Solar installers often join two panel strings on one inverter input and protect that input with a surge box. Doing this on site with adapters and a terminal box is slow, and it leaves many joints in the weather. We need a ready-made branch cable harness for one pole. It joins two string leads, the inverter lead and a surge box terminal, so it has three connectors and one open lead. Installers push it together by hand and cut no cable. It then hangs from its own plugs behind the panels for some 25 years of sun and rain.

We assemble cables and run our own presses. Suppliers nearby turn, cast, stamp, extrude, mill, plate, and mould plastics and rubber.

| Need | Target or limit |
|---|---|
| Volume | 60,000 a year |
| Works cost | 5 € at most |
| Rating | 1500 V DC; 35 A, both strings together |
| Temperature | air −40 to +85 °C; insulation 105 °C at most at 35 A |
| Sealing | IP67 when mated |
| Pull on a locked pair, or on a cable in its plug | 80 N |
| Parting a locked pair | only with a tool |
| Open connectors | safe to a test finger |
| Length, plug tips to open end | 350 to 500 mm |
| Width, spread out | 90 mm |
| Gap behind the frame | 22 mm |
| Mass | 150 g |
| Standards | connectors IEC 62852, cable EN 50618 |
| String leads' plugs (PV female) | barrel 8.0 × 22.5 from its shoulder, first 4.5 a step of 9.2 with an O-ring; two latch arms 11 long, 5 high, 16.2 across, with 0.7 barbs 7.5 from the shoulder; socket 17.5 from the shoulder |
| Inverter lead's plug (PV male) | mouth 9.7 × 5, bore 8.1 × 23, pin 4.0 with its tip 12.5 deep; slots for the same arms |
| Surge box terminal | 6 mm² fine-stranded copper, 18 mm bare |

**Design reasoning**

### What the neighbours settle

The string leads end in female plugs and the inverter lead in a male one, so the harness needs two male connectors and one female. The terminal fixes 6 mm² cable. At 35 A that is 35 / 6 = 5.8 A/mm². Such cable carries 70 A in free air for a 60 K rise. Half the current makes a quarter of the heat, so about 15 K, or 100 °C in 85 °C air. That leaves only 5 K below the limit, and the contacts must not use it up.

The mechanical cases are an 80 N pull on a latch or a cable, the push of mating on the contacts, and bending where cables leave a stiff body.

### Joining four leads in a 22 mm gap

| Option | For | Against |
|---|---|---|
| Box with terminals | repairable | four more glands and a lid to seal; 2 mm walls leave 18 inside the gap |
| Three connectors in one rigid block | no branch leads | the mating leads must line up with it |
| Welded splice, moulded in | no screws or gaskets | can't be repaired |

The moulded splice wins on cost, mass and sealing. Three branches leave one end at a pitch of 10, and the open lead leaves the other. The junction is 85 × 31 × 15.

The middle branch and the open lead are one cable, bared for 31 mm and never cut. The outer branches' conductors bend in and lap it for 10 mm, where they are welded.

One soft shot would be 15 thick, and its melt would push the cables about. So a hard polypropylene core comes first and holds the splice. Six studs and six side ribs centre it in the second tool. An olefin elastomer then covers it, 3.3 thick above and below and 1.5 at the flanks, and bonds to the sheaths. Bare copper lies at least 3.9 mm inside the surface. Along a sheath it is 22 mm or more from the open air.

### Contacts from strip, not bar

A turned contact needs bar stock, a drilled crimp barrel and usually a separate spring. At 180,000 contacts a year, a progressive die makes tube, springs, catches and crimp from one 0.5 mm strip. The cost aim decides for strip.

It is aged CuCr1Zr, with a yield of 480 MPa. The socket has nine leaves, 1.16 wide, and a free bore of 3.6. The 4.0 pin bends each by 0.2, at 7.4 from its root:

- force 3EIδ/L³ = 3 × 125,000 × 0.0121 × 0.2 / 7.4³ = 2.2 N
- stress 2.2 × 7.4 / 0.048 = 340 MPa

The pin's full diameter wipes the leaves for 3.0 mm. Latch play of 0.4 and 0.2 at each contact leave 2.2.

Nine leaves press with 20 N in all. A 30° pin nose with friction of 0.4 needs about 20 × tan 52° = 26 N to enter, so I size the contacts' hold for 40 N. Two long lances on each contact spring out 0.5 over a ledge to take that push. On the pin's ledge that is 20 / (0.5 × 0.83) = 48 MPa, still to be proved on hot polycarbonate.

### A latch for 80 N, closed by hand

The female's two arms are 1.5 thick at the root and 1.2 at the barb. Passing the male's slots bends them 0.7, a strain of 1.5 × 1.5 × 0.7 / 7.5² = 2.8% at most. At 80 N each arm bears 40 N, 0.95 off its middle line: 40 / 6 + 40 × 0.95 / 1.2 = 38 MPa. Polycarbonate yields at about 60 MPa at room temperature but well below that at 85 °C, so the chosen grade's hot yield must be checked against this. The barbs and the edges that they catch on are hooked by 15°, so a pull draws the barbs outward.

The barbs sit 0.6 below the male's 18.8 body and must go 0.7 further in to let go, which should take a tool. A rib under the male stops a plug turned by a quarter about 8 mm short of home, while the contacts overlap by only 5.

Polyamide would suit the arms, but it swells in damp. Some 0.7% on the 8.0 barrel is 0.06, over half of the 0.1 clearance in the bore. I choose polycarbonate.

### A neck that no core can reach

The female's nose ends in a 4.4 lip, with the socket 5 mm behind its tip. The lances need a wide room with a narrower neck behind it. No core can form that room between lip and neck. The neck is therefore a separate ring, welded in from behind. The male is open in front, so its neck is moulded in.

### Gripping the cable

Moulding the plugs onto the cable would save the nuts, but needs three more insert shots with loaded contacts and clean bores. A gland lets the housings be moulded alone.

A nut drives a cone over a ring of eight fingers. Their claws close from 6.4 to 5.3 on the 6.0 sheath, so a pull bypasses the crimp. A silicone seal has two lips inside and out, 2.5 thick in a gap of 2.0, a squeeze of 20%. The nut runs down to a land on the collar, which fixes how far the fingers close, without a torque setting. Two pawls in 24 teeth keep it there. All three plugs share nut, finger ring and seal.

### Materials and processes

| Piece | Material | Process | What it asks |
|---|---|---|---|
| Outer mould | TPE | insert moulding | parting through the cables, drafted sides |
| Inner mould | PP V0 | insert moulding | pins hold the sheath ends, clear of bare copper |
| Housings | PC V0 | injection moulding | cored pockets, bores drafted from both ends |
| Lock ring | PC V0 | injection moulding | same resin as its housing, for the weld |
| Gland nuts | PC V0 | injection moulding, unscrewing core; laser marking | inside narrows toward the tail; a pigment that the laser turns light |
| Finger rings | PA6 | injection moulding | fingers moulded open |
| Cable seals | silicone | pressed and cured | lips that strip off the core |
| Contacts | CuCr1Zr, tinned | progressive die | one thickness |

Bought in: the cable, and a 7.5 × 1.2 silicone O-ring. Stretched over its 7.9 groove, the ring is squeezed 23% in the 9.7 mouth.

### Order of assembly

1. Cut the leads, strip the splice and weld it.
2. Mould the core, then the cover.
3. Thread nut, finger ring and seal on each branch.
4. Strip the branches and crimp on the contacts.
5. Weld the lock ring into the female housing and roll on the O-ring.
6. Click the contacts in, seat the seals and run the nuts down.
7. Cut the open lead's insulation 18 mm from its end and slide this slug part way off. It keeps the strands together until the installer pulls it away.
8. Test continuity and insulation.

### Check against the brief

| Target | Verdict |
|---|---|
| 60,000 a year | not shown: made pieces come from moulds and dies, and the cable is cut and stripped by machine, but cycle times, cavities and labour are to be worked out |
| 5 € | not costed, which must be done before release, cap included; strip contacts, shared gland parts and the moulded junction serve it |
| 1500 V, 35 A | to be tested |
| 105 °C | to be tested; cable about 100 °C by estimate, contacts unknown |
| Air at −40 °C | to be tested; core and cover need grades that stay tough in the cold |
| 25 years of sun and rain | not shown; UV-stable grades must be specified and weathered in tests |
| Pushed together by hand | to be measured; contacts about 26 N, latch and O-ring come on top |
| IP67 | to be tested |
| 80 N | latch 38 MPa by calculation; latch and gland to be pull-tested |
| Tool to part | to be tested by hand |
| Finger-safe | to be tested; pin 12.5 deep, socket 5 deep |
| Length | met, within 350 to 500: 423 mm as delivered, 448 with the slug drawn out, 410 without it |
| Width | met: 78 mm of 90 |
| Gap | met: 18.8 mm of 22, with the 31 mm wide junction lying flat |
| Mass | met by estimate, 128 g of 150; to be weighed |
| IEC 62852, EN 50618 | connectors to be tested, and the lasered warning with them; cable bought to standard |
| Mating faces | sizes met; IEC 62852 sets no geometry, so each make of mating plug needs its own test |
| Terminal | met: 18 mm bare |

Trade-offs I accept, except for the open lead's bare strands, which remain an open hazard:

- The pin's wall narrows to 2.8 mm² for 0.5 mm, which would be 12.5 A/mm² if one string brought all 35 A. The contacts therefore bear a short circuit for less time than the cable, by estimate half a second at 0.85 kA.
- Nothing quenches an arc, so plugs must never be parted under load. IEC 62852 asks for a warning against this on such connectors. The female housing's pockets leave no room for it, but all three plugs share the nut, and the pawls keep that on. So DO NOT DISCONNECT UNDER LOAD is lasered on two opposite sides of each nut, in three lines of letters 1.6 high, on the plain band in front of the grip hollows. This lettering isn't in the model yet.
- The open lead's strands are bare as delivered, over the 13.5 between sheath and slug, and could put 1500 V on a hand. They must be clamped before the strings are plugged in. Until then an insulating cap, fit for 1500 V, must cover them. This need is missed: the cap is neither drawn nor costed yet, and must be added before release. Still to be worked out is how it grips the lead, so that it stays on in transport and yet comes off by hand without spreading the strands.
- A failed splice means a new harness.

design.py (build123d, millimetres) builds the pieces and their assembly, and ends with product, the parts list, where each made piece names the folder of its shop programs. Its other words: bodies: what moves as one, the first standing still; joins: how the copies of a body hold; joints: a tree, each at 0 in the pose drawn; after: joints that move first; holds_by: the pair that keeps a setting, or hand, or load; loose: taken away before the rest moves; order: each copy with the way it comes from, and how far; show: about six seconds of the product at work; stands: false if it is held, hung or bolted down; along: threaded on before the wire is fixed; limbs: a latch, tab or flap that bends as part of its piece; yearly: how many are made in a year; spec: the ratings, loads, sizes and flows of such a product; tools: tool points with their payload; harnesses: wires and cables with their ends, holds and runs, cut to length.

FILE: design.py
"""Solar branch harness, 1500 V DC, 35 A: one female and two male PV connectors to one open lead."""
from math import cos, degrees, pi, radians, sin, tan

from build123d import *


DRAFT, CORE_DRAFT = 1, 0.5
EDGE, LEAD_IN = 0.3, 0.5  # broken edges, and chamfers that guide
SINK = 0.5  # how far a feature reaches into the body that carries it

# Cable, 6 mm2; its strands are drawn as one round
CABLE_D, CONDUCTOR_D = 6, 3.2
COPPER_D = 2.8  # the strands with the air pressed out
SHEATH_END, BARE_GAP, SLUG_L, SLUG_GRIP = 213, 13.5, 18, 0.1

# Junction: x from its wide end; rows are x, width, height, edge radius
LEAD_PITCH = 10
JUNCTION_ROWS = [(0, 27.5, 7.5, 1.5), (10, 31, 15, 2.5), (46, 31, 15, 2.5), (63, 10.5, 15, 2.5), (74, 10.5, 15, 2.5), (85, 7.2, 7.2, 3)]
JUNCTION_L = JUNCTION_ROWS[-1][0]
INNER_PLAN = [(10, 14), (45, 14), (61, 4.2)]  # x, half width
INNER_H, INNER_EDGE = 8.4, 1.5
KEYS, KEY_W = [(20, LEAD_PITCH / 2, 15, 0), (44.5, 9.2, 15, -17)], 1.6  # x, y, length and angle of the slots that key the outer mould
SIDE_RIBS, STUDS = (15, 28, 41), [(23, LEAD_PITCH), (23, -LEAD_PITCH), (45, 0)]  # they centre the inner mould in the second tool
RIB_L, RIB_W, STUD_D, RIB_TAPER, RIB_PLAY = 6, 0.8, 2.4, 10, 0.3
BARE_START, BARE_END = 22, 53  # stripped length at the splice
SUPPORT_D, SUPPORT_INSET = 2.5, 4.5  # pins of the first tool, which hold each sheath's end from above and below
FAN_LEAD, FAN_R, FAN_ANGLE = 2, 10, 35
FAN_SLANT = (LEAD_PITCH - CONDUCTOR_D - 2 * FAN_R * (1 - cos(radians(FAN_ANGLE)))) / sin(radians(FAN_ANGLE))
LAP_L = 10  # the weld nugget, drawn as three rounds side by side

# Connectors: x from the back of the housing's collar, toward the cable
BODY_D, BODY_H, ROOF_R, COLLAR_L = 18.8, 12, 16, 2
AXIS_Z, BRANCH_PITCH = BODY_D / 2, 29.5
COLLARS = [(-138, BRANCH_PITCH), (-137.5, 0), (-134, -BRANCH_PITCH)]  # the female, then the males
BRANCH_WAY = [(-15, LEAD_PITCH), (-30, 11.5), (-55, 19.5), (-80, 27)]  # the S-bend of an outer branch
POCKET_W, POCKET_R = 1.9, 0.4
SIDE_POCKET_Y, SIDE_POCKET_FLOOR = 6.5, 1.2
TOP_POCKET_Y, TOP_POCKET_FLOOR = 3.6, 4
RIB_PITCH, RIB_FLOOR = 3, 5.8
THREAD_D, THREAD_PITCH, THREAD_L = 14, 1.5, 18.5  # M14 x 1.5; 1 d in the nut is all that it allows, and outlasts the hollow spigot
SPIGOT_D, SPIGOT_L, SEAT_D, SEAT_L, SEAT_MOUTH_D = 12, 20, 10, 7, 10.8
SEAT_X = SPIGOT_L - SEAT_L
LUGS, LUG_W, LUG_L, LUG_PLAY = 4, 2.5, 1.5, 0.15  # they key the pinch ring to the spigot
REAR_BORE_D, NECK_BACK, NECK_PLAY = 8, -2, 0.2
MALE_NECK, FEMALE_NECK = -9, -5  # the ledges that the lances catch on

# PV female face: barrel 8.0 x 22.5, step 9.2 x 4.5 with an O-ring, two latch arms
SHOULDER_X, NOSE_D, NOSE_L, STEP_D, STEP_L = -15, 8, 22.5, 9.2, 4.5
NOSE_X = SHOULDER_X - NOSE_L
LIP_D, LIP_L = 4.4, 4.7
ORING_BORE, ORING_CORD, ORING_X = 7.5, 1.2, SHOULDER_X - 2.3  # a slim cord, which leaves 1.1 of wall under its groove
GROOVE_D, GROOVE_W, GROOVE_R = 7.9, 1.8, 0.4
ARM_Y, ARM_T, ARM_ROOT, ARM_H, ARM_L, ARM_SWING, ROOT_R = 8.1, 1.2, 1.5, 5, 11, 8, 0.5  # ARM_Y: the outer face
TIP_T, TIP_DROP, TIP_CHAMFER = 0.5, 0.2, 1
BARB_X, BARB_H, BARB_LAND, HOOK_ANGLE, LATCH_PLAY = 7.5, 0.7, 0.5, 15, 0.4  # a pull draws the hooked barbs outward
FEMALE_RAMP, FEMALE_SIDE_POCKETS, FEMALE_TOP_POCKET = -7.5, [(-10, -2.5)], (-12.5, -8)
LOCK_RING_D, LOCK_SEAT_D, LOCK_RING_L, PILOT_L, WELD_L = 7.9, 7.5, 4, 1, 1  # an ultrasonic shear joint
WELD_D = (LOCK_RING_D + LOCK_SEAT_D) / 2  # ring and seat are drawn as they have melted together

# PV male face: sleeve 12, mouth 9.7 x 5, bore 8.1 to 23 deep, pin 4
FACE_X, MOUTH_D, MOUTH_L, BORE_D, BORE_L, PIN_D = -41, 9.7, 5, 8.1, 23, 4
ENTRY_D, ENTRY_L, THROAT_L = 10.8, 1.2, 0.8  # cones that lead in the O-ring and the barrel
GUIDES, GUIDE_ARC = 6, 10  # lands, so many degrees wide, keep the bore at 8.1 up to its throat and the O-ring on centre
SLOT_Y, SLOT_H, SLOT_FLARE = 5.9, ARM_H + 0.4, 0.3  # SLOT_Y: the floor
WINDOW_X, WINDOW_Y, WINDOW_L = FACE_X + BARB_X - LATCH_PLAY, 5.5, 5.5  # its floor stops an arm that is pressed in
BLOCK_X, BLOCK_T = FACE_X + 3, 1.5  # a rib underneath, which stops an arm of a plug that is turned wrong before the contacts meet
MALE_RAMP, MALE_SIDE_POCKETS, MALE_TOP_POCKET = -10, [(-26.5, -15.5), (-14, -3.5)], (-16.5, -10.5)

# Gland: the nut is run down to a land on the collar, and teeth in its skirt ride over two pawls that keep it there
NUT_GAP, NUT_L, HEX_AF, HEX_L, NUT_TURNS = 0.4, 38, 13, 9.5, (30, 0, 0)
HEX_X = NUT_L - HEX_L
BELLY_X, BELLY_D, NUT_TAIL_D, EXIT_D, EXIT_L = 17, 18.2, 16, 6.6, 1.5
FLUTES, FLUTE_R, FLUTE_DEPTH, FLUTE_SLOPE = 6, 2.5, 0.1, 4
LAND_D, SKIRT_X, TEETH, CREST_D, ROOT_D = 17.6, 4.5, 24, 15.2, 16.2
PAWL_D, PAWL_L, PAWL_LAND, PAWL_W = 15.7, 2.5, 0.5, 3
NUT_THREAD_END, NUT_BORE_D, CONE_X, CONE_END, CONE_END_D = 20, 12.4, 25, 31, 8.4
PINCH_BASE_D, PINCH_BASE_L, PINCH_L, BASE_BORE_D = 12, 2, 10, 8.9
FINGER_D, FINGER_BORE_D, KNEE_D, KNEE_L, TIP_D, CLAW_D = 11.2, 8.7, 11, 1.5, 10.2, CABLE_D + 0.4  # as moulded
FINGERS, FINGER_GAP = 8, 14  # the gap in degrees
SEAL_D, SEAL_L, SEAL_BORE_D, HEAD_D = 8.4, 7.5, CABLE_D + 0.2, 8.8
SEAL_LIPS, LIP_OUT_D, LIP_IN_D, LIP_FLANK = (SEAT_X + 1.2, SEAT_X + 3.6), 10.6, CABLE_D - 0.4, 0.8
PINCH_ROOT, SEAL_END, PINCH_TIP = SPIGOT_L + PINCH_BASE_L, SPIGOT_L + SEAL_L, SPIGOT_L + PINCH_L

# Contacts
STRIP_T, SEAM_W, SOCKET_D = 0.5, 0.3, 5.2
LEAVES, LEAF_GAP = 9, 0.48  # each tube is slit at its front: to the pin's nose, and to the socket's springs
PIN_TIP, PIN_NOSE_L, PIN_NOSE_DROP = FACE_X + 12.5, 1.2, 0.7  # beyond a test finger in the mouth
PETAL_W = 0.55  # the nose closes to 2.5, and finds the socket's mouth with all play taken up
SOCKET_MOUTH, LEAF_L, LEAF_DROP, CREST_L, FLARE = NOSE_X + LIP_L + EDGE, 7.5, 0.3, 0.6, 0.12  # free bore 3.6: a pin bends each leaf 0.2, with 2.2 N
LANCE_L, LANCE_RISE, LANCE_PLAY = 13.5, 0.6, 0.2  # the lances bear the mating force; the gland bears a pull on the cable
TUBE_END, STOP_X, WALL_H, WALL_LEAN = NECK_BACK + 0.2, NECK_BACK + 0.7, 2, 90 - 2 * 360 / LEAVES  # the trough's walls stop in the housing's funnel
CRIMP_X, CRIMP_END, BRUSH_L, STRIP_X = 2, 8, 1, 9
CRIMP_W, CRIMP_SIDE, CRIMP_TUCK = 4, 0.35, 0.5  # a B-crimp, closed to 4.9 mm2 on the 6 mm2 core

ON_TOP = (Align.MIN, Align.CENTER, Align.MIN)


def turned(*outline):
    """A solid of revolution about X, from (x, diameter) corners."""
    with BuildPart() as part:
        with BuildSketch():
            Polygon(*[(x, d / 2) for x, d in outline], align=None)
        revolve(axis=Axis.X)
    return part.part


def rod(*steps):
    return turned((steps[0][0], 0), *steps, (steps[-1][0], 0))


def straight(d, start, end):
    return rod((start, d), (end, d))


def drafted(d, length):
    """The diameter of a core, that far toward its root from where it is d."""
    return d + 2 * length * tan(radians(CORE_DRAFT))


# ---- Housings

def rear_bore(x, d):
    """From d at x, a funnel to the room for the crimp, and the seal's seat with its lead-in"""
    return [(x, d), (x + (REAR_BORE_D - d) / 2, REAR_BORE_D), (SEAT_X, drafted(REAR_BORE_D, SEAT_X - x)), (SEAT_X, SEAT_D),
            (SPIGOT_L - LUG_L - 2 * LEAD_IN, drafted(SEAT_D, SEAT_L - LUG_L)), (SPIGOT_L - LUG_L, SEAT_MOUTH_D), (SPIGOT_L, SEAT_MOUTH_D + LUG_PLAY)]


def lugs(play):
    """The notches in the spigot's end; less their play, the lugs that stand in them"""
    with BuildPart() as part:
        with BuildSketch(Plane.YZ.offset(SPIGOT_L)):
            with PolarLocations(SPIGOT_D / 2, LUGS):
                Rectangle(SPIGOT_D / 2, LUG_W - 2 * play)
        extrude(amount=play - LUG_L)
    return part.part


def pockets(span, places, floor):
    """Drafted core-outs in the top of a housing, and alike in its underside"""
    with BuildPart() as part:
        with BuildSketch(Plane.XY.offset(floor)):
            with Locations([(sum(span) / 2, y) for y in places]):
                RectangleRounded(span[1] - span[0], POCKET_W, POCKET_R)
        extrude(amount=BODY_D / 2, taper=-DRAFT)
        mirror(about=Plane.XY)
    return part.part


def housing_body(front, ramp, side_pockets, top_pocket):
    """What both housings share: flattened body, ribbed ramp, collar, pawls and threaded spigot."""
    with BuildPart() as part:
        with BuildSketch(Plane.YZ.offset(front)):
            Circle(BODY_D / 2)
            for side in (1, -1):
                with Locations((0, side * (ROOF_R - BODY_H / 2))):
                    Circle(ROOF_R, mode=Mode.INTERSECT)
        extrude(amount=-front - COLLAR_L)
        add(rod((ramp, BODY_H - SINK), (-COLLAR_L, BODY_D), (-EDGE, BODY_D), (0, BODY_D - 2 * EDGE), (NUT_GAP, LAND_D),
                (NUT_GAP, THREAD_D), (THREAD_L, THREAD_D), (SPIGOT_L, SPIGOT_D)))
        with BuildSketch(Plane.YZ):  # pawls, steep against a nut that is turned back
            with PolarLocations(0, 2):
                Polygon((0, SPIGOT_D / 2), (0, PAWL_D / 2), (-PAWL_LAND, PAWL_D / 2), (-PAWL_W, SPIGOT_D / 2), align=None)
        extrude(amount=PAWL_L)
        chamfer(edges().filter_by(Axis.Y).filter_by_position(Axis.X, PAWL_L - EDGE, PAWL_L + EDGE), LEAD_IN)
        add(lugs(0), mode=Mode.SUBTRACT)
        for span in side_pockets:
            add(pockets(span, (SIDE_POCKET_Y, -SIDE_POCKET_Y), SIDE_POCKET_FLOOR), mode=Mode.SUBTRACT)
        add(pockets(top_pocket, (TOP_POCKET_Y, -TOP_POCKET_Y), TOP_POCKET_FLOOR), mode=Mode.SUBTRACT)
        add(pockets((ramp + SINK, -COLLAR_L - EDGE), (RIB_PITCH, 0, -RIB_PITCH), RIB_FLOOR), mode=Mode.SUBTRACT)
    return part.part


def female_bore(weld_d=WELD_D):
    """Finger-proof lip, guide for the socket, room for its lances, and the lock ring's seat"""
    lip, guide_d, room_x, room_d = NOSE_X + LIP_L, SOCKET_D + NECK_PLAY, SHOULDER_X - SINK, SOCKET_D + 2 * LANCE_RISE + EDGE
    return rod((NOSE_X, LIP_D + 2 * LEAD_IN), (NOSE_X + LEAD_IN, drafted(LIP_D, LIP_L)), (lip, LIP_D), (lip, guide_d), (room_x, drafted(guide_d, room_x - lip)),
               (room_x + 3 * LEAD_IN, room_d), (FEMALE_NECK, drafted(room_d, FEMALE_NECK - room_x)), (FEMALE_NECK, LOCK_SEAT_D),
               (FEMALE_NECK + PILOT_L, weld_d), *rear_bore(FEMALE_NECK + PILOT_L + WELD_L, weld_d))


def latch_arms():
    root, barb, tip, hook = SHOULDER_X + SINK, SHOULDER_X - BARB_X, SHOULDER_X - ARM_L, BARB_H * tan(radians(HOOK_ANGLE))
    with BuildPart() as part:
        with BuildSketch():
            Polygon((root, ARM_Y - ARM_ROOT), (root, ARM_Y), (barb, ARM_Y), (barb + hook, ARM_Y + BARB_H), (barb - BARB_LAND, ARM_Y + BARB_H),
                    (tip, ARM_Y - TIP_DROP), (tip, ARM_Y - TIP_DROP - TIP_T), (barb, ARM_Y - ARM_T), align=None)
            with Locations((SHOULDER_X + ROOT_R / 4, ARM_Y - ARM_ROOT / 2)):  # a foot just under the shoulder, to round the root into
                Rectangle(SINK, ARM_ROOT + 2 * ROOT_R + EDGE, align=(Align.MIN, Align.CENTER))
            fillet(vertices().group_by(Axis.X)[-2].sort_by(Axis.Y)[1:3], ROOT_R)
            mirror(about=Plane.XZ)
        extrude(amount=ARM_H / 2, both=True, taper=CORE_DRAFT)
        with BuildSketch(Plane.XZ):  # the tips find their slots
            Polygon((tip, ARM_H / 2 - TIP_CHAMFER), (tip + 2 * TIP_CHAMFER, ARM_H / 2), (tip, ARM_H / 2), align=None)
            mirror(about=Plane.XZ)
        extrude(amount=BODY_D, both=True, mode=Mode.SUBTRACT)
    return part.part


def make_female_housing(weld_d=WELD_D):
    with BuildPart() as part:
        add(housing_body(SHOULDER_X - SINK, FEMALE_RAMP, FEMALE_SIDE_POCKETS, FEMALE_TOP_POCKET))
        with BuildSketch():  # drafted shoulder
            with Locations((SHOULDER_X, 0)):
                Rectangle(STEP_L, 2 * BODY_D, align=(Align.MAX, Align.CENTER))
        extrude(amount=BODY_H, both=True, taper=-CORE_DRAFT, mode=Mode.SUBTRACT)
        step = SHOULDER_X - STEP_L
        add(rod((NOSE_X, NOSE_D - 2 * EDGE), (NOSE_X + LEAD_IN, NOSE_D), (step, NOSE_D), (step + EDGE, STEP_D), (SHOULDER_X + SINK, STEP_D)))
        with BuildSketch():  # the O-ring's groove
            with Locations((ORING_X, GROOVE_D / 2)):
                RectangleRounded(GROOVE_W, ORING_CORD, GROOVE_R, align=(Align.CENTER, Align.MIN))
        revolve(axis=Axis.X, mode=Mode.SUBTRACT)
        add(latch_arms())
        add(female_bore(weld_d), mode=Mode.SUBTRACT)
    return part.part


def male_bore():
    """Mouth for the O-ring, bore for the barrel, room for the pin's lances, and the long neck that holds the pin on centre."""
    mouth, floor, neck_d, room_d = FACE_X + MOUTH_L, FACE_X + BORE_L, PIN_D + NECK_PLAY, PIN_D + 2 * LANCE_RISE + EDGE
    with BuildPart() as part:
        add(rod((FACE_X, ENTRY_D), (FACE_X + ENTRY_L, MOUTH_D), (mouth, MOUTH_D), (mouth + THROAT_L, BORE_D), (floor, BORE_D),
                (floor, drafted(room_d, MALE_NECK - floor)), (MALE_NECK, room_d), (MALE_NECK, neck_d), *rear_bore(NECK_BACK, drafted(neck_d, NECK_BACK - MALE_NECK))))
        for k in range(GUIDES):  # the bore is drafted between its lands
            with BuildSketch(Rot(X=90 + k * 360 / GUIDES + GUIDE_ARC / 2)):
                Polygon((mouth, room_d / 2), (floor, room_d / 2), (floor, BORE_D / 2), (mouth, drafted(BORE_D, floor - mouth) / 2), align=None)
            revolve(axis=Axis.X, revolution_arc=360 / GUIDES - GUIDE_ARC)
    return part.part


def latch_slots():
    """Ways for the mate's latch arms through the front of the male housing, flared for their tips."""
    flare = FACE_X + 2 * LEAD_IN
    with BuildPart() as part:
        with BuildSketch(Plane.YZ.offset(WINDOW_X + SINK)):
            with Locations(((SLOT_Y + ARM_Y) / 2, 0)):
                Rectangle(ARM_Y - SLOT_Y, SLOT_H)
        extrude(amount=FACE_X - WINDOW_X - SINK, taper=-CORE_DRAFT)
        with BuildSketch():
            Polygon((FACE_X, ARM_Y), (flare, ARM_Y), (FACE_X, ARM_Y + SLOT_FLARE), align=None)
        extrude(amount=SLOT_H / 2, both=True)
        with BuildSketch(Plane.XZ.offset(-ARM_Y)):
            Polygon((FACE_X, SLOT_H / 2), (flare, SLOT_H / 2), (FACE_X, SLOT_H / 2 + SLOT_FLARE), align=None)
            mirror(about=Plane.XZ)
        extrude(amount=ARM_Y - SLOT_Y)
        mirror(about=Plane.XZ)
    return part.part


def make_male_housing():
    with BuildPart() as part:
        add(housing_body(FACE_X, MALE_RAMP, MALE_SIDE_POCKETS, MALE_TOP_POCKET))
        with BuildSketch(Plane.XZ):  # the rib underneath
            with Locations((BLOCK_X, 0)):
                Trapezoid(BLOCK_T, BODY_D / 2, 90 - DRAFT, rotation=180, align=(Align.MAX, Align.MIN))
        add(extrude(amount=BODY_H / 2, both=True, mode=Mode.PRIVATE) & straight(BODY_D - EDGE, FACE_X, 0))
        with BuildSketch():  # windows in which the barbs hook
            hook, back = (BODY_D - ARM_Y) * tan(radians(HOOK_ANGLE)), WINDOW_X + WINDOW_L
            Polygon((WINDOW_X, WINDOW_Y), (back, WINDOW_Y), (back, BODY_D), (WINDOW_X - hook, BODY_D), (WINDOW_X, ARM_Y), align=None)
            mirror(about=Plane.XZ)
        extrude(amount=BODY_H, both=True, taper=-CORE_DRAFT, mode=Mode.SUBTRACT)
        add([latch_slots(), male_bore()], mode=Mode.SUBTRACT)
    return part.part


LOCK_RING_END, LOCK_NECK_D = FEMALE_NECK + LOCK_RING_L, SOCKET_D + NECK_PLAY
LOCK_RING_BORE = [(FEMALE_NECK, LOCK_NECK_D), (NECK_BACK, LOCK_NECK_D), (LOCK_RING_END, LOCK_NECK_D + 2 * (LOCK_RING_END - NECK_BACK))]


def make_lock_ring(weld_d=WELD_D):
    """The neck and funnel behind the socket's lances, which no core could form through the nose's lip"""
    weld = FEMALE_NECK + PILOT_L
    return turned(*LOCK_RING_BORE, (LOCK_RING_END, LOCK_RING_D), (weld + WELD_L + EDGE, LOCK_RING_D), (weld + WELD_L, weld_d), (weld, weld_d),
                  (weld, LOCK_SEAT_D - NECK_PLAY / 2), (FEMALE_NECK, LOCK_SEAT_D - NECK_PLAY))


def make_o_ring():
    with BuildPart() as part:
        Torus((ORING_BORE + ORING_CORD) / 2, ORING_CORD / 2)
    return part.part


# ---- Gland

def lips(root_d, crest_d):
    return [(x + dx, d) for x in SEAL_LIPS for dx, d in ((-LIP_FLANK, root_d), (-EDGE / 2, crest_d), (EDGE / 2, crest_d), (LIP_FLANK, root_d))]


SEAL_BORE = [(SEAT_X, SEAL_BORE_D), *lips(SEAL_BORE_D, LIP_IN_D), (SEAL_END - LEAD_IN, SEAL_BORE_D), (SEAL_END, SEAL_BORE_D + 2 * EDGE)]
BASE_BORE = [(SPIGOT_L, drafted(BASE_BORE_D, PINCH_BASE_L)), (PINCH_ROOT, BASE_BORE_D)]
FINGER_BORE = [(PINCH_ROOT, FINGER_BORE_D), (SEAL_END, drafted(FINGER_BORE_D, PINCH_ROOT - SEAL_END)), (PINCH_TIP - 2 * EDGE, CLAW_D), (PINCH_TIP - EDGE, CLAW_D)]


def nut_bore():
    """Ratchet teeth, thread, room for the pinch ring, the cone that closes it, and the cable's exit"""
    lip, pitch = NUT_L - EXIT_L, 360 / TEETH
    with BuildPart() as part:
        add(rod((NUT_GAP, THREAD_D), (NUT_THREAD_END, THREAD_D), (NUT_THREAD_END + 2 * LEAD_IN, drafted(NUT_BORE_D, CONE_X - NUT_THREAD_END)),
                (CONE_X, NUT_BORE_D), (CONE_END, CONE_END_D), (lip - LEAD_IN, drafted(CONE_END_D, CONE_END - lip)), (lip, EXIT_D), (NUT_L, EXIT_D)))
        with BuildSketch(Plane.YZ.offset(NUT_GAP)):
            Polygon(*[Vector(d / 2, 0).rotate(Axis.Z, k * pitch) for k in range(TEETH) for d in (CREST_D, ROOT_D)], align=None)
        extrude(amount=SKIRT_X - NUT_GAP, taper=CORE_DRAFT)
    return part.part


def make_gland_nut():
    with BuildPart() as part:
        with BuildSketch():
            with BuildLine():
                flank = Line((NUT_GAP + EDGE, BODY_D / 2), (BELLY_X, BELLY_D / 2))
                tail = TangentArc(flank @ 1, (HEX_X, NUT_TAIL_D / 2), tangent=flank % 1)
                Polyline(tail @ 1, (HEX_X, 0), (NUT_GAP, 0), (NUT_GAP, BODY_D / 2 - EDGE), flank @ 0)
            make_face()
        revolve(axis=Axis.X)
        for k in range(FLUTES):  # grip hollows, one in front of each flat
            with BuildSketch(Rot(X=k * 360 / FLUTES) * Pos(HEX_X, NUT_TAIL_D / 2 - FLUTE_DEPTH) * Rot(Z=-FLUTE_SLOPE) * Plane.YZ.location):
                with Locations((FLUTE_R, 0)):
                    Circle(FLUTE_R)
            extrude(amount=HEX_X, both=True, mode=Mode.SUBTRACT)
        with BuildSketch(Plane.YZ.offset(HEX_X)):
            RegularPolygon(HEX_AF / 2, 6, major_radius=False, rotation=30)
        extrude(amount=HEX_L, taper=CORE_DRAFT)
        chamfer(faces().sort_by(Axis.X)[-1].edges(), EDGE)
        add(nut_bore(), mode=Mode.SUBTRACT)
    return part.part


def make_pinch_ring():
    """Drawn free, as it is moulded: open, clear of seal and cable. The seated nut's cone closes the claws from 6.4 to 5.3"""
    with BuildPart() as part:
        add(lugs(LUG_PLAY))
        add(turned((THREAD_L, SEAT_D + EDGE), (SPIGOT_L, SEAT_D + EDGE), (SPIGOT_L, PINCH_BASE_D - LUG_PLAY), (THREAD_L, PINCH_BASE_D - EDGE)), mode=Mode.INTERSECT)
        add(turned(*BASE_BORE, (PINCH_ROOT, PINCH_BASE_D - EDGE), (SPIGOT_L, PINCH_BASE_D)))
        outside = [(PINCH_TIP, CLAW_D + 2 * EDGE), (PINCH_TIP, TIP_D), (PINCH_TIP - KNEE_L, KNEE_D), (PINCH_ROOT, FINGER_D)]
        for k in range(FINGERS):
            with BuildSketch(Rot(X=k * 360 / FINGERS + FINGER_GAP / 2)):
                Polygon(*[(x, d / 2) for x, d in FINGER_BORE + outside], align=None)
            revolve(axis=Axis.X, revolution_arc=360 / FINGERS - FINGER_GAP)
    return part.part


def make_cable_seal():
    """Drawn free: seat and cable squeeze its two lips by 20%, with room between them, and the fingers its sleeve by up to 14%"""
    return turned(*SEAL_BORE[::-1], (SEAT_X, HEAD_D), *lips(HEAD_D, LIP_OUT_D), (SPIGOT_L - 2 * LEAD_IN, HEAD_D), (SPIGOT_L - LEAD_IN, SEAT_D),
                  (SPIGOT_L, SEAT_D), (SPIGOT_L, SEAL_D), (SEAL_END - LEAD_IN, SEAL_D), (SEAL_END, SEAL_D - 2 * EDGE))


# ---- Contacts

def leaf_w(d):
    return pi * (d - STRIP_T) / LEAVES - LEAF_GAP


def contact_tube(d, neck, leaf, width):
    """A rolled tube with its seam on top; leaf: x and drop of a leaf's middle line, from tip to root, and its width."""
    r, root = (d - STRIP_T) / 2, leaf[-1][0] + STRIP_T
    with BuildPart() as part:
        with BuildSketch():
            with BuildLine():
                FilletPolyline(*[(x, r - drop) for x, drop in leaf], (TUBE_END, r), radius=1.5 * STRIP_T)
            trace(line_width=STRIP_T)
        revolve(axis=Axis.X)
        with BuildSketch(Plane.YZ.offset(root)):  # all but the leaves
            Circle(d)
            with PolarLocations(r, LEAVES, start_angle=-90):
                Rectangle(4 * STRIP_T, width, mode=Mode.SUBTRACT)
        extrude(amount=-2 * LEAF_L, mode=Mode.SUBTRACT)
        tip, foot = neck - LANCE_PLAY, neck - LANCE_PLAY - LANCE_L
        with BuildSketch(Plane.YZ.offset(foot)):  # the lances' window
            half = 540 / LEAVES - degrees(leaf_w(d) / 2 / r)
            Polygon((0, 0), *[Vector(0, d).rotate(Axis.Z, angle) for angle in (-half, 0, half)], align=None)
        extrude(amount=LANCE_L + STRIP_T, mode=Mode.SUBTRACT)
        for side in (1, -1):  # a straight lance on each side of the seam
            with BuildSketch(Rot(X=90 - side * 180 / LEAVES) * Pos(Z=-side * leaf_w(d) / 2)):
                Polygon((foot, d / 2 - STRIP_T), (tip, d / 2 - STRIP_T + LANCE_RISE), (tip, d / 2 + LANCE_RISE), (foot, d / 2), align=None)
            extrude(amount=side * (leaf_w(d) + (LEAF_GAP - SEAM_W) / 2))
        with Locations((root, 0, 0)):
            Box(TUBE_END - root, SEAM_W, d, align=ON_TOP, mode=Mode.SUBTRACT)
    return part.part


def trough(x, d, wall, lean=WALL_LEAN):
    """The open section at x: the tube's bottom, and two straight walls that lean out."""
    with BuildSketch(Plane.YZ.offset(x)) as section:
        with BuildLine():
            ends = []
            for r in (d / 2, d / 2 - STRIP_T):
                bottom = CenterArc((0, 0), r, 180 + lean, 180 - 2 * lean)
                ends.append([PolarLine(bottom @ end, wall, angle) @ 1 for end, angle in ((0, 90 + lean), (1, 90 - lean))])
            for pair in zip(*ends):
                Line(*pair)
        make_face()
    return section.sketch.face()


def crimp_section(inset):
    """The B-crimp from outside; a wall's thickness in, the strands that its two wings curl into."""
    with BuildSketch() as section:
        Circle(CRIMP_W / 2 - inset)
        split(bisect_by=Plane.XZ)
        Rectangle(CRIMP_W - 2 * inset, CRIMP_SIDE, align=(Align.CENTER, Align.MIN))
        with Locations((CRIMP_W / 4, CRIMP_SIDE), (-CRIMP_W / 4, CRIMP_SIDE)):
            Circle(CRIMP_W / 4 - inset)
        if inset:
            with Locations((0, CRIMP_SIDE)):
                Rectangle(2 * inset, 2 * CRIMP_TUCK, mode=Mode.SUBTRACT)
    return Plane.YZ.offset(CRIMP_X) * section.face()


def contact(d, neck, leaf, width):
    """The tube, a trough with full walls, and the closed crimp."""
    with BuildPart() as part:
        add(contact_tube(d, neck, leaf, width))
        extrude(trough(TUBE_END, d, leaf_w(d) / 2), STOP_X - TUBE_END, dir=(1, 0, 0))
        loft([trough(STOP_X, d, WALL_H), trough(CRIMP_X, CRIMP_W, WALL_H, lean=0)], ruled=True)
        extrude(crimp_section(0) - crimp_section(STRIP_T), CRIMP_END - CRIMP_X, dir=(1, 0, 0))
    return part.part


PIN = (PIN_D, MALE_NECK, [(PIN_TIP, PIN_NOSE_DROP), (PIN_TIP + PIN_NOSE_L, 0)], PETAL_W)
SOCKET = (SOCKET_D, FEMALE_NECK, [(SOCKET_MOUTH, LEAF_DROP - FLARE), (SOCKET_MOUTH + CREST_L, LEAF_DROP), (SOCKET_MOUTH + LEAF_L, 0)], leaf_w(SOCKET_D))


def make_pin_contact():
    return contact(*PIN)


def make_socket_contact():
    return contact(*SOCKET)


# ---- The cable's stripped lengths; its sheathed lengths are the harnesses

def make_crimp_conductor():
    with BuildPart() as part:
        add([straight(COPPER_D, CRIMP_X - BRUSH_L, CRIMP_X), straight(COPPER_D, CRIMP_END, STRIP_X)])
        extrude(crimp_section(STRIP_T), CRIMP_END - CRIMP_X, dir=(1, 0, 0))
    return part.part


def make_through_conductor():
    """The middle branch and the open lead are one cable, stripped here for the splice"""
    return straight(CONDUCTOR_D, BARE_START, BARE_END)


def make_side_conductor():
    """The stripped end of an outer branch, led in to lap the through conductor"""
    with BuildPart() as part:
        with BuildLine():
            first = Line((BARE_START, LEAD_PITCH), (BARE_START + FAN_LEAD, LEAD_PITCH))
            inward = JernArc(first @ 1, first % 1, FAN_R, -FAN_ANGLE)
            slant = PolarLine(inward @ 1, FAN_SLANT, -FAN_ANGLE)
            back = JernArc(slant @ 1, slant % 1, FAN_R, FAN_ANGLE)
            PolarLine(back @ 1, LAP_L, 0)
        with BuildSketch(Plane(first @ 0, z_dir=(1, 0, 0))):
            Circle(CONDUCTOR_D / 2)
        sweep()
    return part.part


def make_end_conductor():
    return straight(CONDUCTOR_D, SHEATH_END, SHEATH_END + SLUG_L)


def make_slug():
    """The cut-off insulation, slid part way off."""
    bore, start = CONDUCTOR_D - SLUG_GRIP, SHEATH_END + BARE_GAP
    return turned((start, bore), (start + SLUG_L, bore), (start + SLUG_L, CABLE_D), (start, CABLE_D))


# ---- Junction

def sheaths(reach):
    """The four cables where they lie in the junction, and that far out of it."""
    return [*(Pos(Y=k * LEAD_PITCH) * straight(CABLE_D, -reach, BARE_START) for k in (-1, 0, 1)), straight(CABLE_D, BARE_END, JUNCTION_L + reach)]


def splice():
    side = make_side_conductor()
    return [make_through_conductor(), side, Rot(X=180) * side]


def inner_body():
    with BuildPart() as part:
        with BuildSketch():
            Polygon(*[(x, -y) for x, y in INNER_PLAN], *INNER_PLAN[::-1], align=None)
        extrude(amount=INNER_H / 2, both=True, taper=DRAFT)
        levels = edges().group_by(Axis.Z)
        fillet([edge for edge in levels[0] + levels[-1] if abs(edge.center().Y) > INNER_EDGE], INNER_EDGE)
        with BuildSketch():
            for x, y, length, angle in KEYS:
                with Locations((x, y)):
                    SlotOverall(length, KEY_W, rotation=angle)
            mirror(about=Plane.XZ)
        extrude(amount=INNER_H, both=True, taper=-DRAFT, mode=Mode.SUBTRACT)
        _, width, height, _ = JUNCTION_ROWS[1]
        for turn in (Rot(), Rot(X=180)):
            with BuildSketch(turn * Plane.XY.offset(height / 2 - RIB_PLAY).location):
                with Locations(STUDS):
                    Circle(STUD_D / 2)
            extrude(amount=(INNER_H - height) / 2, taper=-RIB_TAPER)
            with BuildSketch(turn * Plane.XZ.offset(width / 2 - RIB_PLAY).location):
                with Locations([(x, 0) for x in SIDE_RIBS]):
                    SlotOverall(RIB_L, RIB_W)
            extrude(amount=INNER_PLAN[0][1] - width / 2, taper=-RIB_TAPER)
            with BuildSketch(turn * Plane.XY.offset(CABLE_D / 2 - SINK).location):
                with Locations(*[(BARE_START - SUPPORT_INSET, k * LEAD_PITCH) for k in (-1, 0, 1)], (BARE_END + SUPPORT_INSET, 0)):
                    Circle(SUPPORT_D / 2)
            extrude(amount=INNER_H / 2, taper=-DRAFT, mode=Mode.SUBTRACT)
    return part.part


def make_inner_mould():
    """First shot, over the splice and the sheath ends"""
    with BuildPart() as part:
        add(inner_body())
        add(sheaths(0) + splice(), mode=Mode.SUBTRACT)
    return part.part


def junction_body():
    with BuildPart() as part:
        for x, width, height, edge in JUNCTION_ROWS:
            with BuildSketch(Plane.YZ.offset(x)):
                half, top = width / 2, width / 2 - height / 2 * tan(radians(DRAFT))
                Polygon((half, 0), (top, height / 2), (-top, height / 2), (-half, 0), (-top, -height / 2), (top, -height / 2), align=None)
                levels = vertices().group_by(Axis.Y)
                fillet(levels[0] + levels[-1], edge)
        loft(ruled=True)
    return part.part


def make_outer_mould():
    with BuildPart() as part:
        add(junction_body())
        add([inner_body(), *sheaths(SINK)], mode=Mode.SUBTRACT)
    return part.part


junction = Pos(Z=AXIS_Z)
female, *males = plugs = [Pos(x, y, AXIS_Z) for x, y in COLLARS]

if __name__ == "__main__":
    side, male, pin, strands = make_side_conductor(), make_male_housing(), make_pin_contact(), make_crimp_conductor()
    seal, pinch, nut = make_cable_seal(), make_pinch_ring(), make_gland_nut()
    assembly = Compound(children=[
        junction * make_outer_mould(),  # Outer mould-1
        junction * make_inner_mould(),  # Inner mould-1
        junction * make_through_conductor(),  # Through conductor-1
        *[junction * Rot(X=turn) * side for turn in (0, 180)],  # Side conductor
        junction * make_end_conductor(),  # End conductor-1
        junction * make_slug(),  # Slug-1
        female * make_female_housing(),  # Female housing-1
        female * Pos(X=ORING_X) * Rot(Y=90) * make_o_ring(),  # O-ring-1
        female * make_lock_ring(),  # Lock ring-1
        female * make_socket_contact(),  # Socket contact-1
        *[place * male for place in males],  # Male housing
        *[place * pin for place in males],  # Pin contact
        *[place * strands for place in plugs],  # Crimp conductor
        *[place * seal for place in plugs],  # Cable seal
        *[place * pinch for place in plugs],  # Pinch ring
        *[place * Rot(X=turn) * nut for place, turn in zip(plugs, NUT_TURNS)],  # Gland nut
    ])

VOLTS, AMPS = 1500, 35
GREY, FORWARD, BACK, UP = "#484848 plastic", [-1, 0, 0], [1, 0, 0], [0, 0, 1]
GRIP_DEPTH = 5  # where the outer mould holds a cable
SPIGOT_THREAD = {"male": True, "d": THREAD_D, "pitch": THREAD_PITCH, "from": [THREAD_L, 0, 0], "to": [PAWL_L + LEAD_IN, 0, 0]}
NUT_THREAD = {"male": False, "d": THREAD_D, "pitch": THREAD_PITCH, "from": [SKIRT_X, 0, 0], "to": [NUT_THREAD_END, 0, 0]}
HOUSINGS = ["Female housing-1", "Male housing-1", "Male housing-2"]
CONTACTS = ["Socket contact-1", "Pin contact-1", "Pin contact-2"]
SPLICED = ["Side conductor-1", "Through conductor-1", "Side conductor-2"]


def point(place, x, y=0):
    return list((place * Pos(x, y)).position)


def piece(folder, material, finish, **more):
    return {"folder": folder, "material": material, "finish": finish, **more}


def lead(name, start, end, holds, run):
    """A sheathed length. Its core runs on unbroken into the conductors at its ends, and its sheath is dark grey"""
    return {"name": name, "after": SPLICED[-1], "ends": {"splice": start, "end": end}, "holds": holds, "runs": [["splice", *run, "end"]],
            "cables": [{"kind": "1x6 solar cable", "d": CABLE_D, "from": "splice", "to": "end", "cores": [["PV", "1", "1", "black", AMPS]]}]}


def branch(k):
    (x, y), root_y = COLLARS[k], (1 - k) * LEAD_PITCH
    free = GRIP_DEPTH - x - SEAL_LIPS[-1] + 0.6 * (y - root_y) ** 2 / -(x + NUT_L)  # the straight way, and what the S-bend adds
    way = [point(junction, along, (1 - k) * across) for along, across in BRANCH_WAY]
    return lead(f"Branch {k + 1}",
                # At the splice the core is welded; at the other end it is crimped in a contact of this design
                {"on": SPLICED[k], "by": "mould", "at": point(junction, BARE_START, root_y), "out": FORWARD},
                {"on": CONTACTS[k], "drawn": f"Crimp conductor-{k + 1}", "by": "MC4", "amps": AMPS, "at": point(plugs[k], STRIP_X), "out": BACK, "after": CONTACTS[k]},
                {"mould": {"by": "Outer mould-1", "at": point(junction, GRIP_DEPTH, root_y), "along": FORWARD, "after": "Outer mould-1"},
                 "gland": {"by": f"Cable seal-{k + 1}", "at": point(plugs[k], SEAL_LIPS[-1]), "along": FORWARD, "after": f"Cable seal-{k + 1}"}},
                [BARE_START - GRIP_DEPTH, "mould", round(free, 1), *way, "gland", SEAL_LIPS[-1] - STRIP_X])


def latch(name, side):
    near, far = sorted((side * BODY_H / 2, side * BODY_D / 2))
    return {"name": name, "of": HOUSINGS[0], "box": [[NOSE_X, near, -ARM_H], [SHOULDER_X - 0.1, far, ARM_H]],
            "at": point(female, SHOULDER_X, side * (ARM_Y + ARM_T / 2)), "axis": [0, 0, side], "range": [0, ARM_SWING]}


def from_front(*copies, travel=60):
    return [{"put": [copy], "from": FORWARD, "travel": travel} for copy in copies]


product = {
    "name": "Solar branch harness",
    "yearly": 60000,
    "stands": False,
    "pieces": {
        "Outer mould": piece("outer_mould", "TPE", GREY),  # an olefin grade that bonds to the sheaths and bears 105 C
        "Inner mould": piece("inner_mould", "PP V0", GREY),
        "Through conductor": piece("through_conductor", "copper ETP", "copper"),  # the weld drives out the strands' tin, so it is left off
        "Side conductor": piece("side_conductor", "copper ETP", "copper"),
        "End conductor": piece("end_conductor", "copper ETP", "tin"),
        "Crimp conductor": piece("crimp_conductor", "copper ETP", "tin", set=True),
        "Slug": piece("slug", "TPE", "#303030 plastic"),
        "Female housing": piece("female_housing", "PC V0", GREY, threads=[SPIGOT_THREAD]),
        "Male housing": piece("male_housing", "PC V0", GREY, threads=[SPIGOT_THREAD]),
        "Lock ring": piece("lock_ring", "PC V0", GREY),
        "Gland nut": piece("gland_nut", "PC V0", GREY, threads=[NUT_THREAD]),
        "Pinch ring": piece("pinch_ring", "PA6", "black plastic", flexible=True),
        "Cable seal": piece("cable_seal", "silicone", "orange rubber"),
        "Socket contact": piece("socket_contact", "copper CuCr1Zr", "tin", set=True),  # both of aged strip, 480 MPa yield
        "Pin contact": piece("pin_contact", "copper CuCr1Zr", "tin", set=True),
        "O-ring": {"bought": f"ORING {ORING_BORE}x{ORING_CORD}", "material": "silicone", "finish": "#4a7cc0 rubber"},
    },
    "bodies": {"harness": [], "slug": ["Slug-1"]},
    "joins": [
        *[[side, SPLICED[1], "weld"] for side in SPLICED[::2]],  # resistance welded, without a bead
        *[["Inner mould-1", conductor, "overmould"] for conductor in SPLICED],
        ["Outer mould-1", "Inner mould-1", "overmould"],
        ["Lock ring-1", HOUSINGS[0], "weld"],  # ultrasonic
        *[[copy, f"Crimp conductor-{n}", "crimp"] for n, copy in enumerate(CONTACTS, 1)],
        *[[copy, neck, "snap"] for copy, neck in zip(CONTACTS, ["Lock ring-1", *HOUSINGS[1:]])],
    ],
    "joints": [{"name": "strip", "type": "slide", "on": "harness", "moves": "slug", "at": point(junction, SHEATH_END + BARE_GAP), "axis": BACK,
                "range": [0, 25], "loose": True, "holds_by": ["Slug-1", "End conductor-1"]}],
    "limbs": [latch("left latch", 1), latch("right latch", -1)],
    "harnesses": [
        *[branch(k) for k in range(3)],
        lead("Open lead",
             {"on": SPLICED[1], "by": "mould", "at": point(junction, BARE_END), "out": BACK},
             {"on": "End conductor-1", "by": "lead", "at": point(junction, SHEATH_END), "out": FORWARD, "after": "End conductor-1"},
             {"mould": {"by": "Outer mould-1", "at": point(junction, JUNCTION_L - GRIP_DEPTH), "along": BACK, "after": "Outer mould-1"}},
             [JUNCTION_L - GRIP_DEPTH - BARE_END, "mould", SHEATH_END - JUNCTION_L + GRIP_DEPTH]),
    ],
    "order": [
        {"put": [SPLICED[1]]},
        {"put": [SPLICED[0]], "from": [0, 1, 0], "travel": 10},
        {"put": [SPLICED[2]], "from": [0, -1, 0], "travel": 10},
        # Both moulds are shot in place round the cables
        {"put": ["Inner mould-1"], "from": UP, "travel": 20},
        {"put": ["Outer mould-1"], "from": UP, "travel": 20},
        # Nuts, pinch rings and seals wait further up the cable until its housing is on; the crimp conductors are bared by stripping
        *[step for name in ("Gland nut", "Pinch ring", "Cable seal", "Crimp conductor") for step in from_front(*[f"{name}-{n}" for n in (1, 2, 3)], travel=40)],
        *from_front(*CONTACTS, travel=20),
        {"group": "female", "steps": [{"put": [HOUSINGS[0]]}, {"put": ["Lock ring-1"], "from": BACK, "travel": 26}, *from_front("O-ring-1", travel=24)]},
        *from_front("@female", *HOUSINGS[1:]),
        # The open end is bared by cutting the slug free and sliding it outward
        {"put": ["End conductor-1"], "from": BACK, "travel": 10},
        {"put": ["Slug-1"], "from": BACK, "travel": 8},
    ],
    "show": [*[{"move": {"left latch": angle, "right latch": angle}, "seconds": 1} for angle in (ARM_SWING, 0) * 2], {"move": {"strip": 25}, "seconds": 2}],
    # The cable bears ka for 1 s and the contacts, 4 mm2 or more but for one short notch, for 0.5 s; IP67 holds when mated; release takes both latches at once
    "spec": {"volts": VOLTS, "amps": AMPS, "hz": 0, "ka": 0.85, "watts_lost": 3, "ip": "IP67", "grams": 128,
             "mates": [[HOUSINGS[0], "PV female"], *[[copy, "PV male"] for copy in HOUSINGS[1:]]],
             "swap": {"pull": BACK, "grip": HOUSINGS[0], "release": "left latch", "live": False, "tools": True}},
}
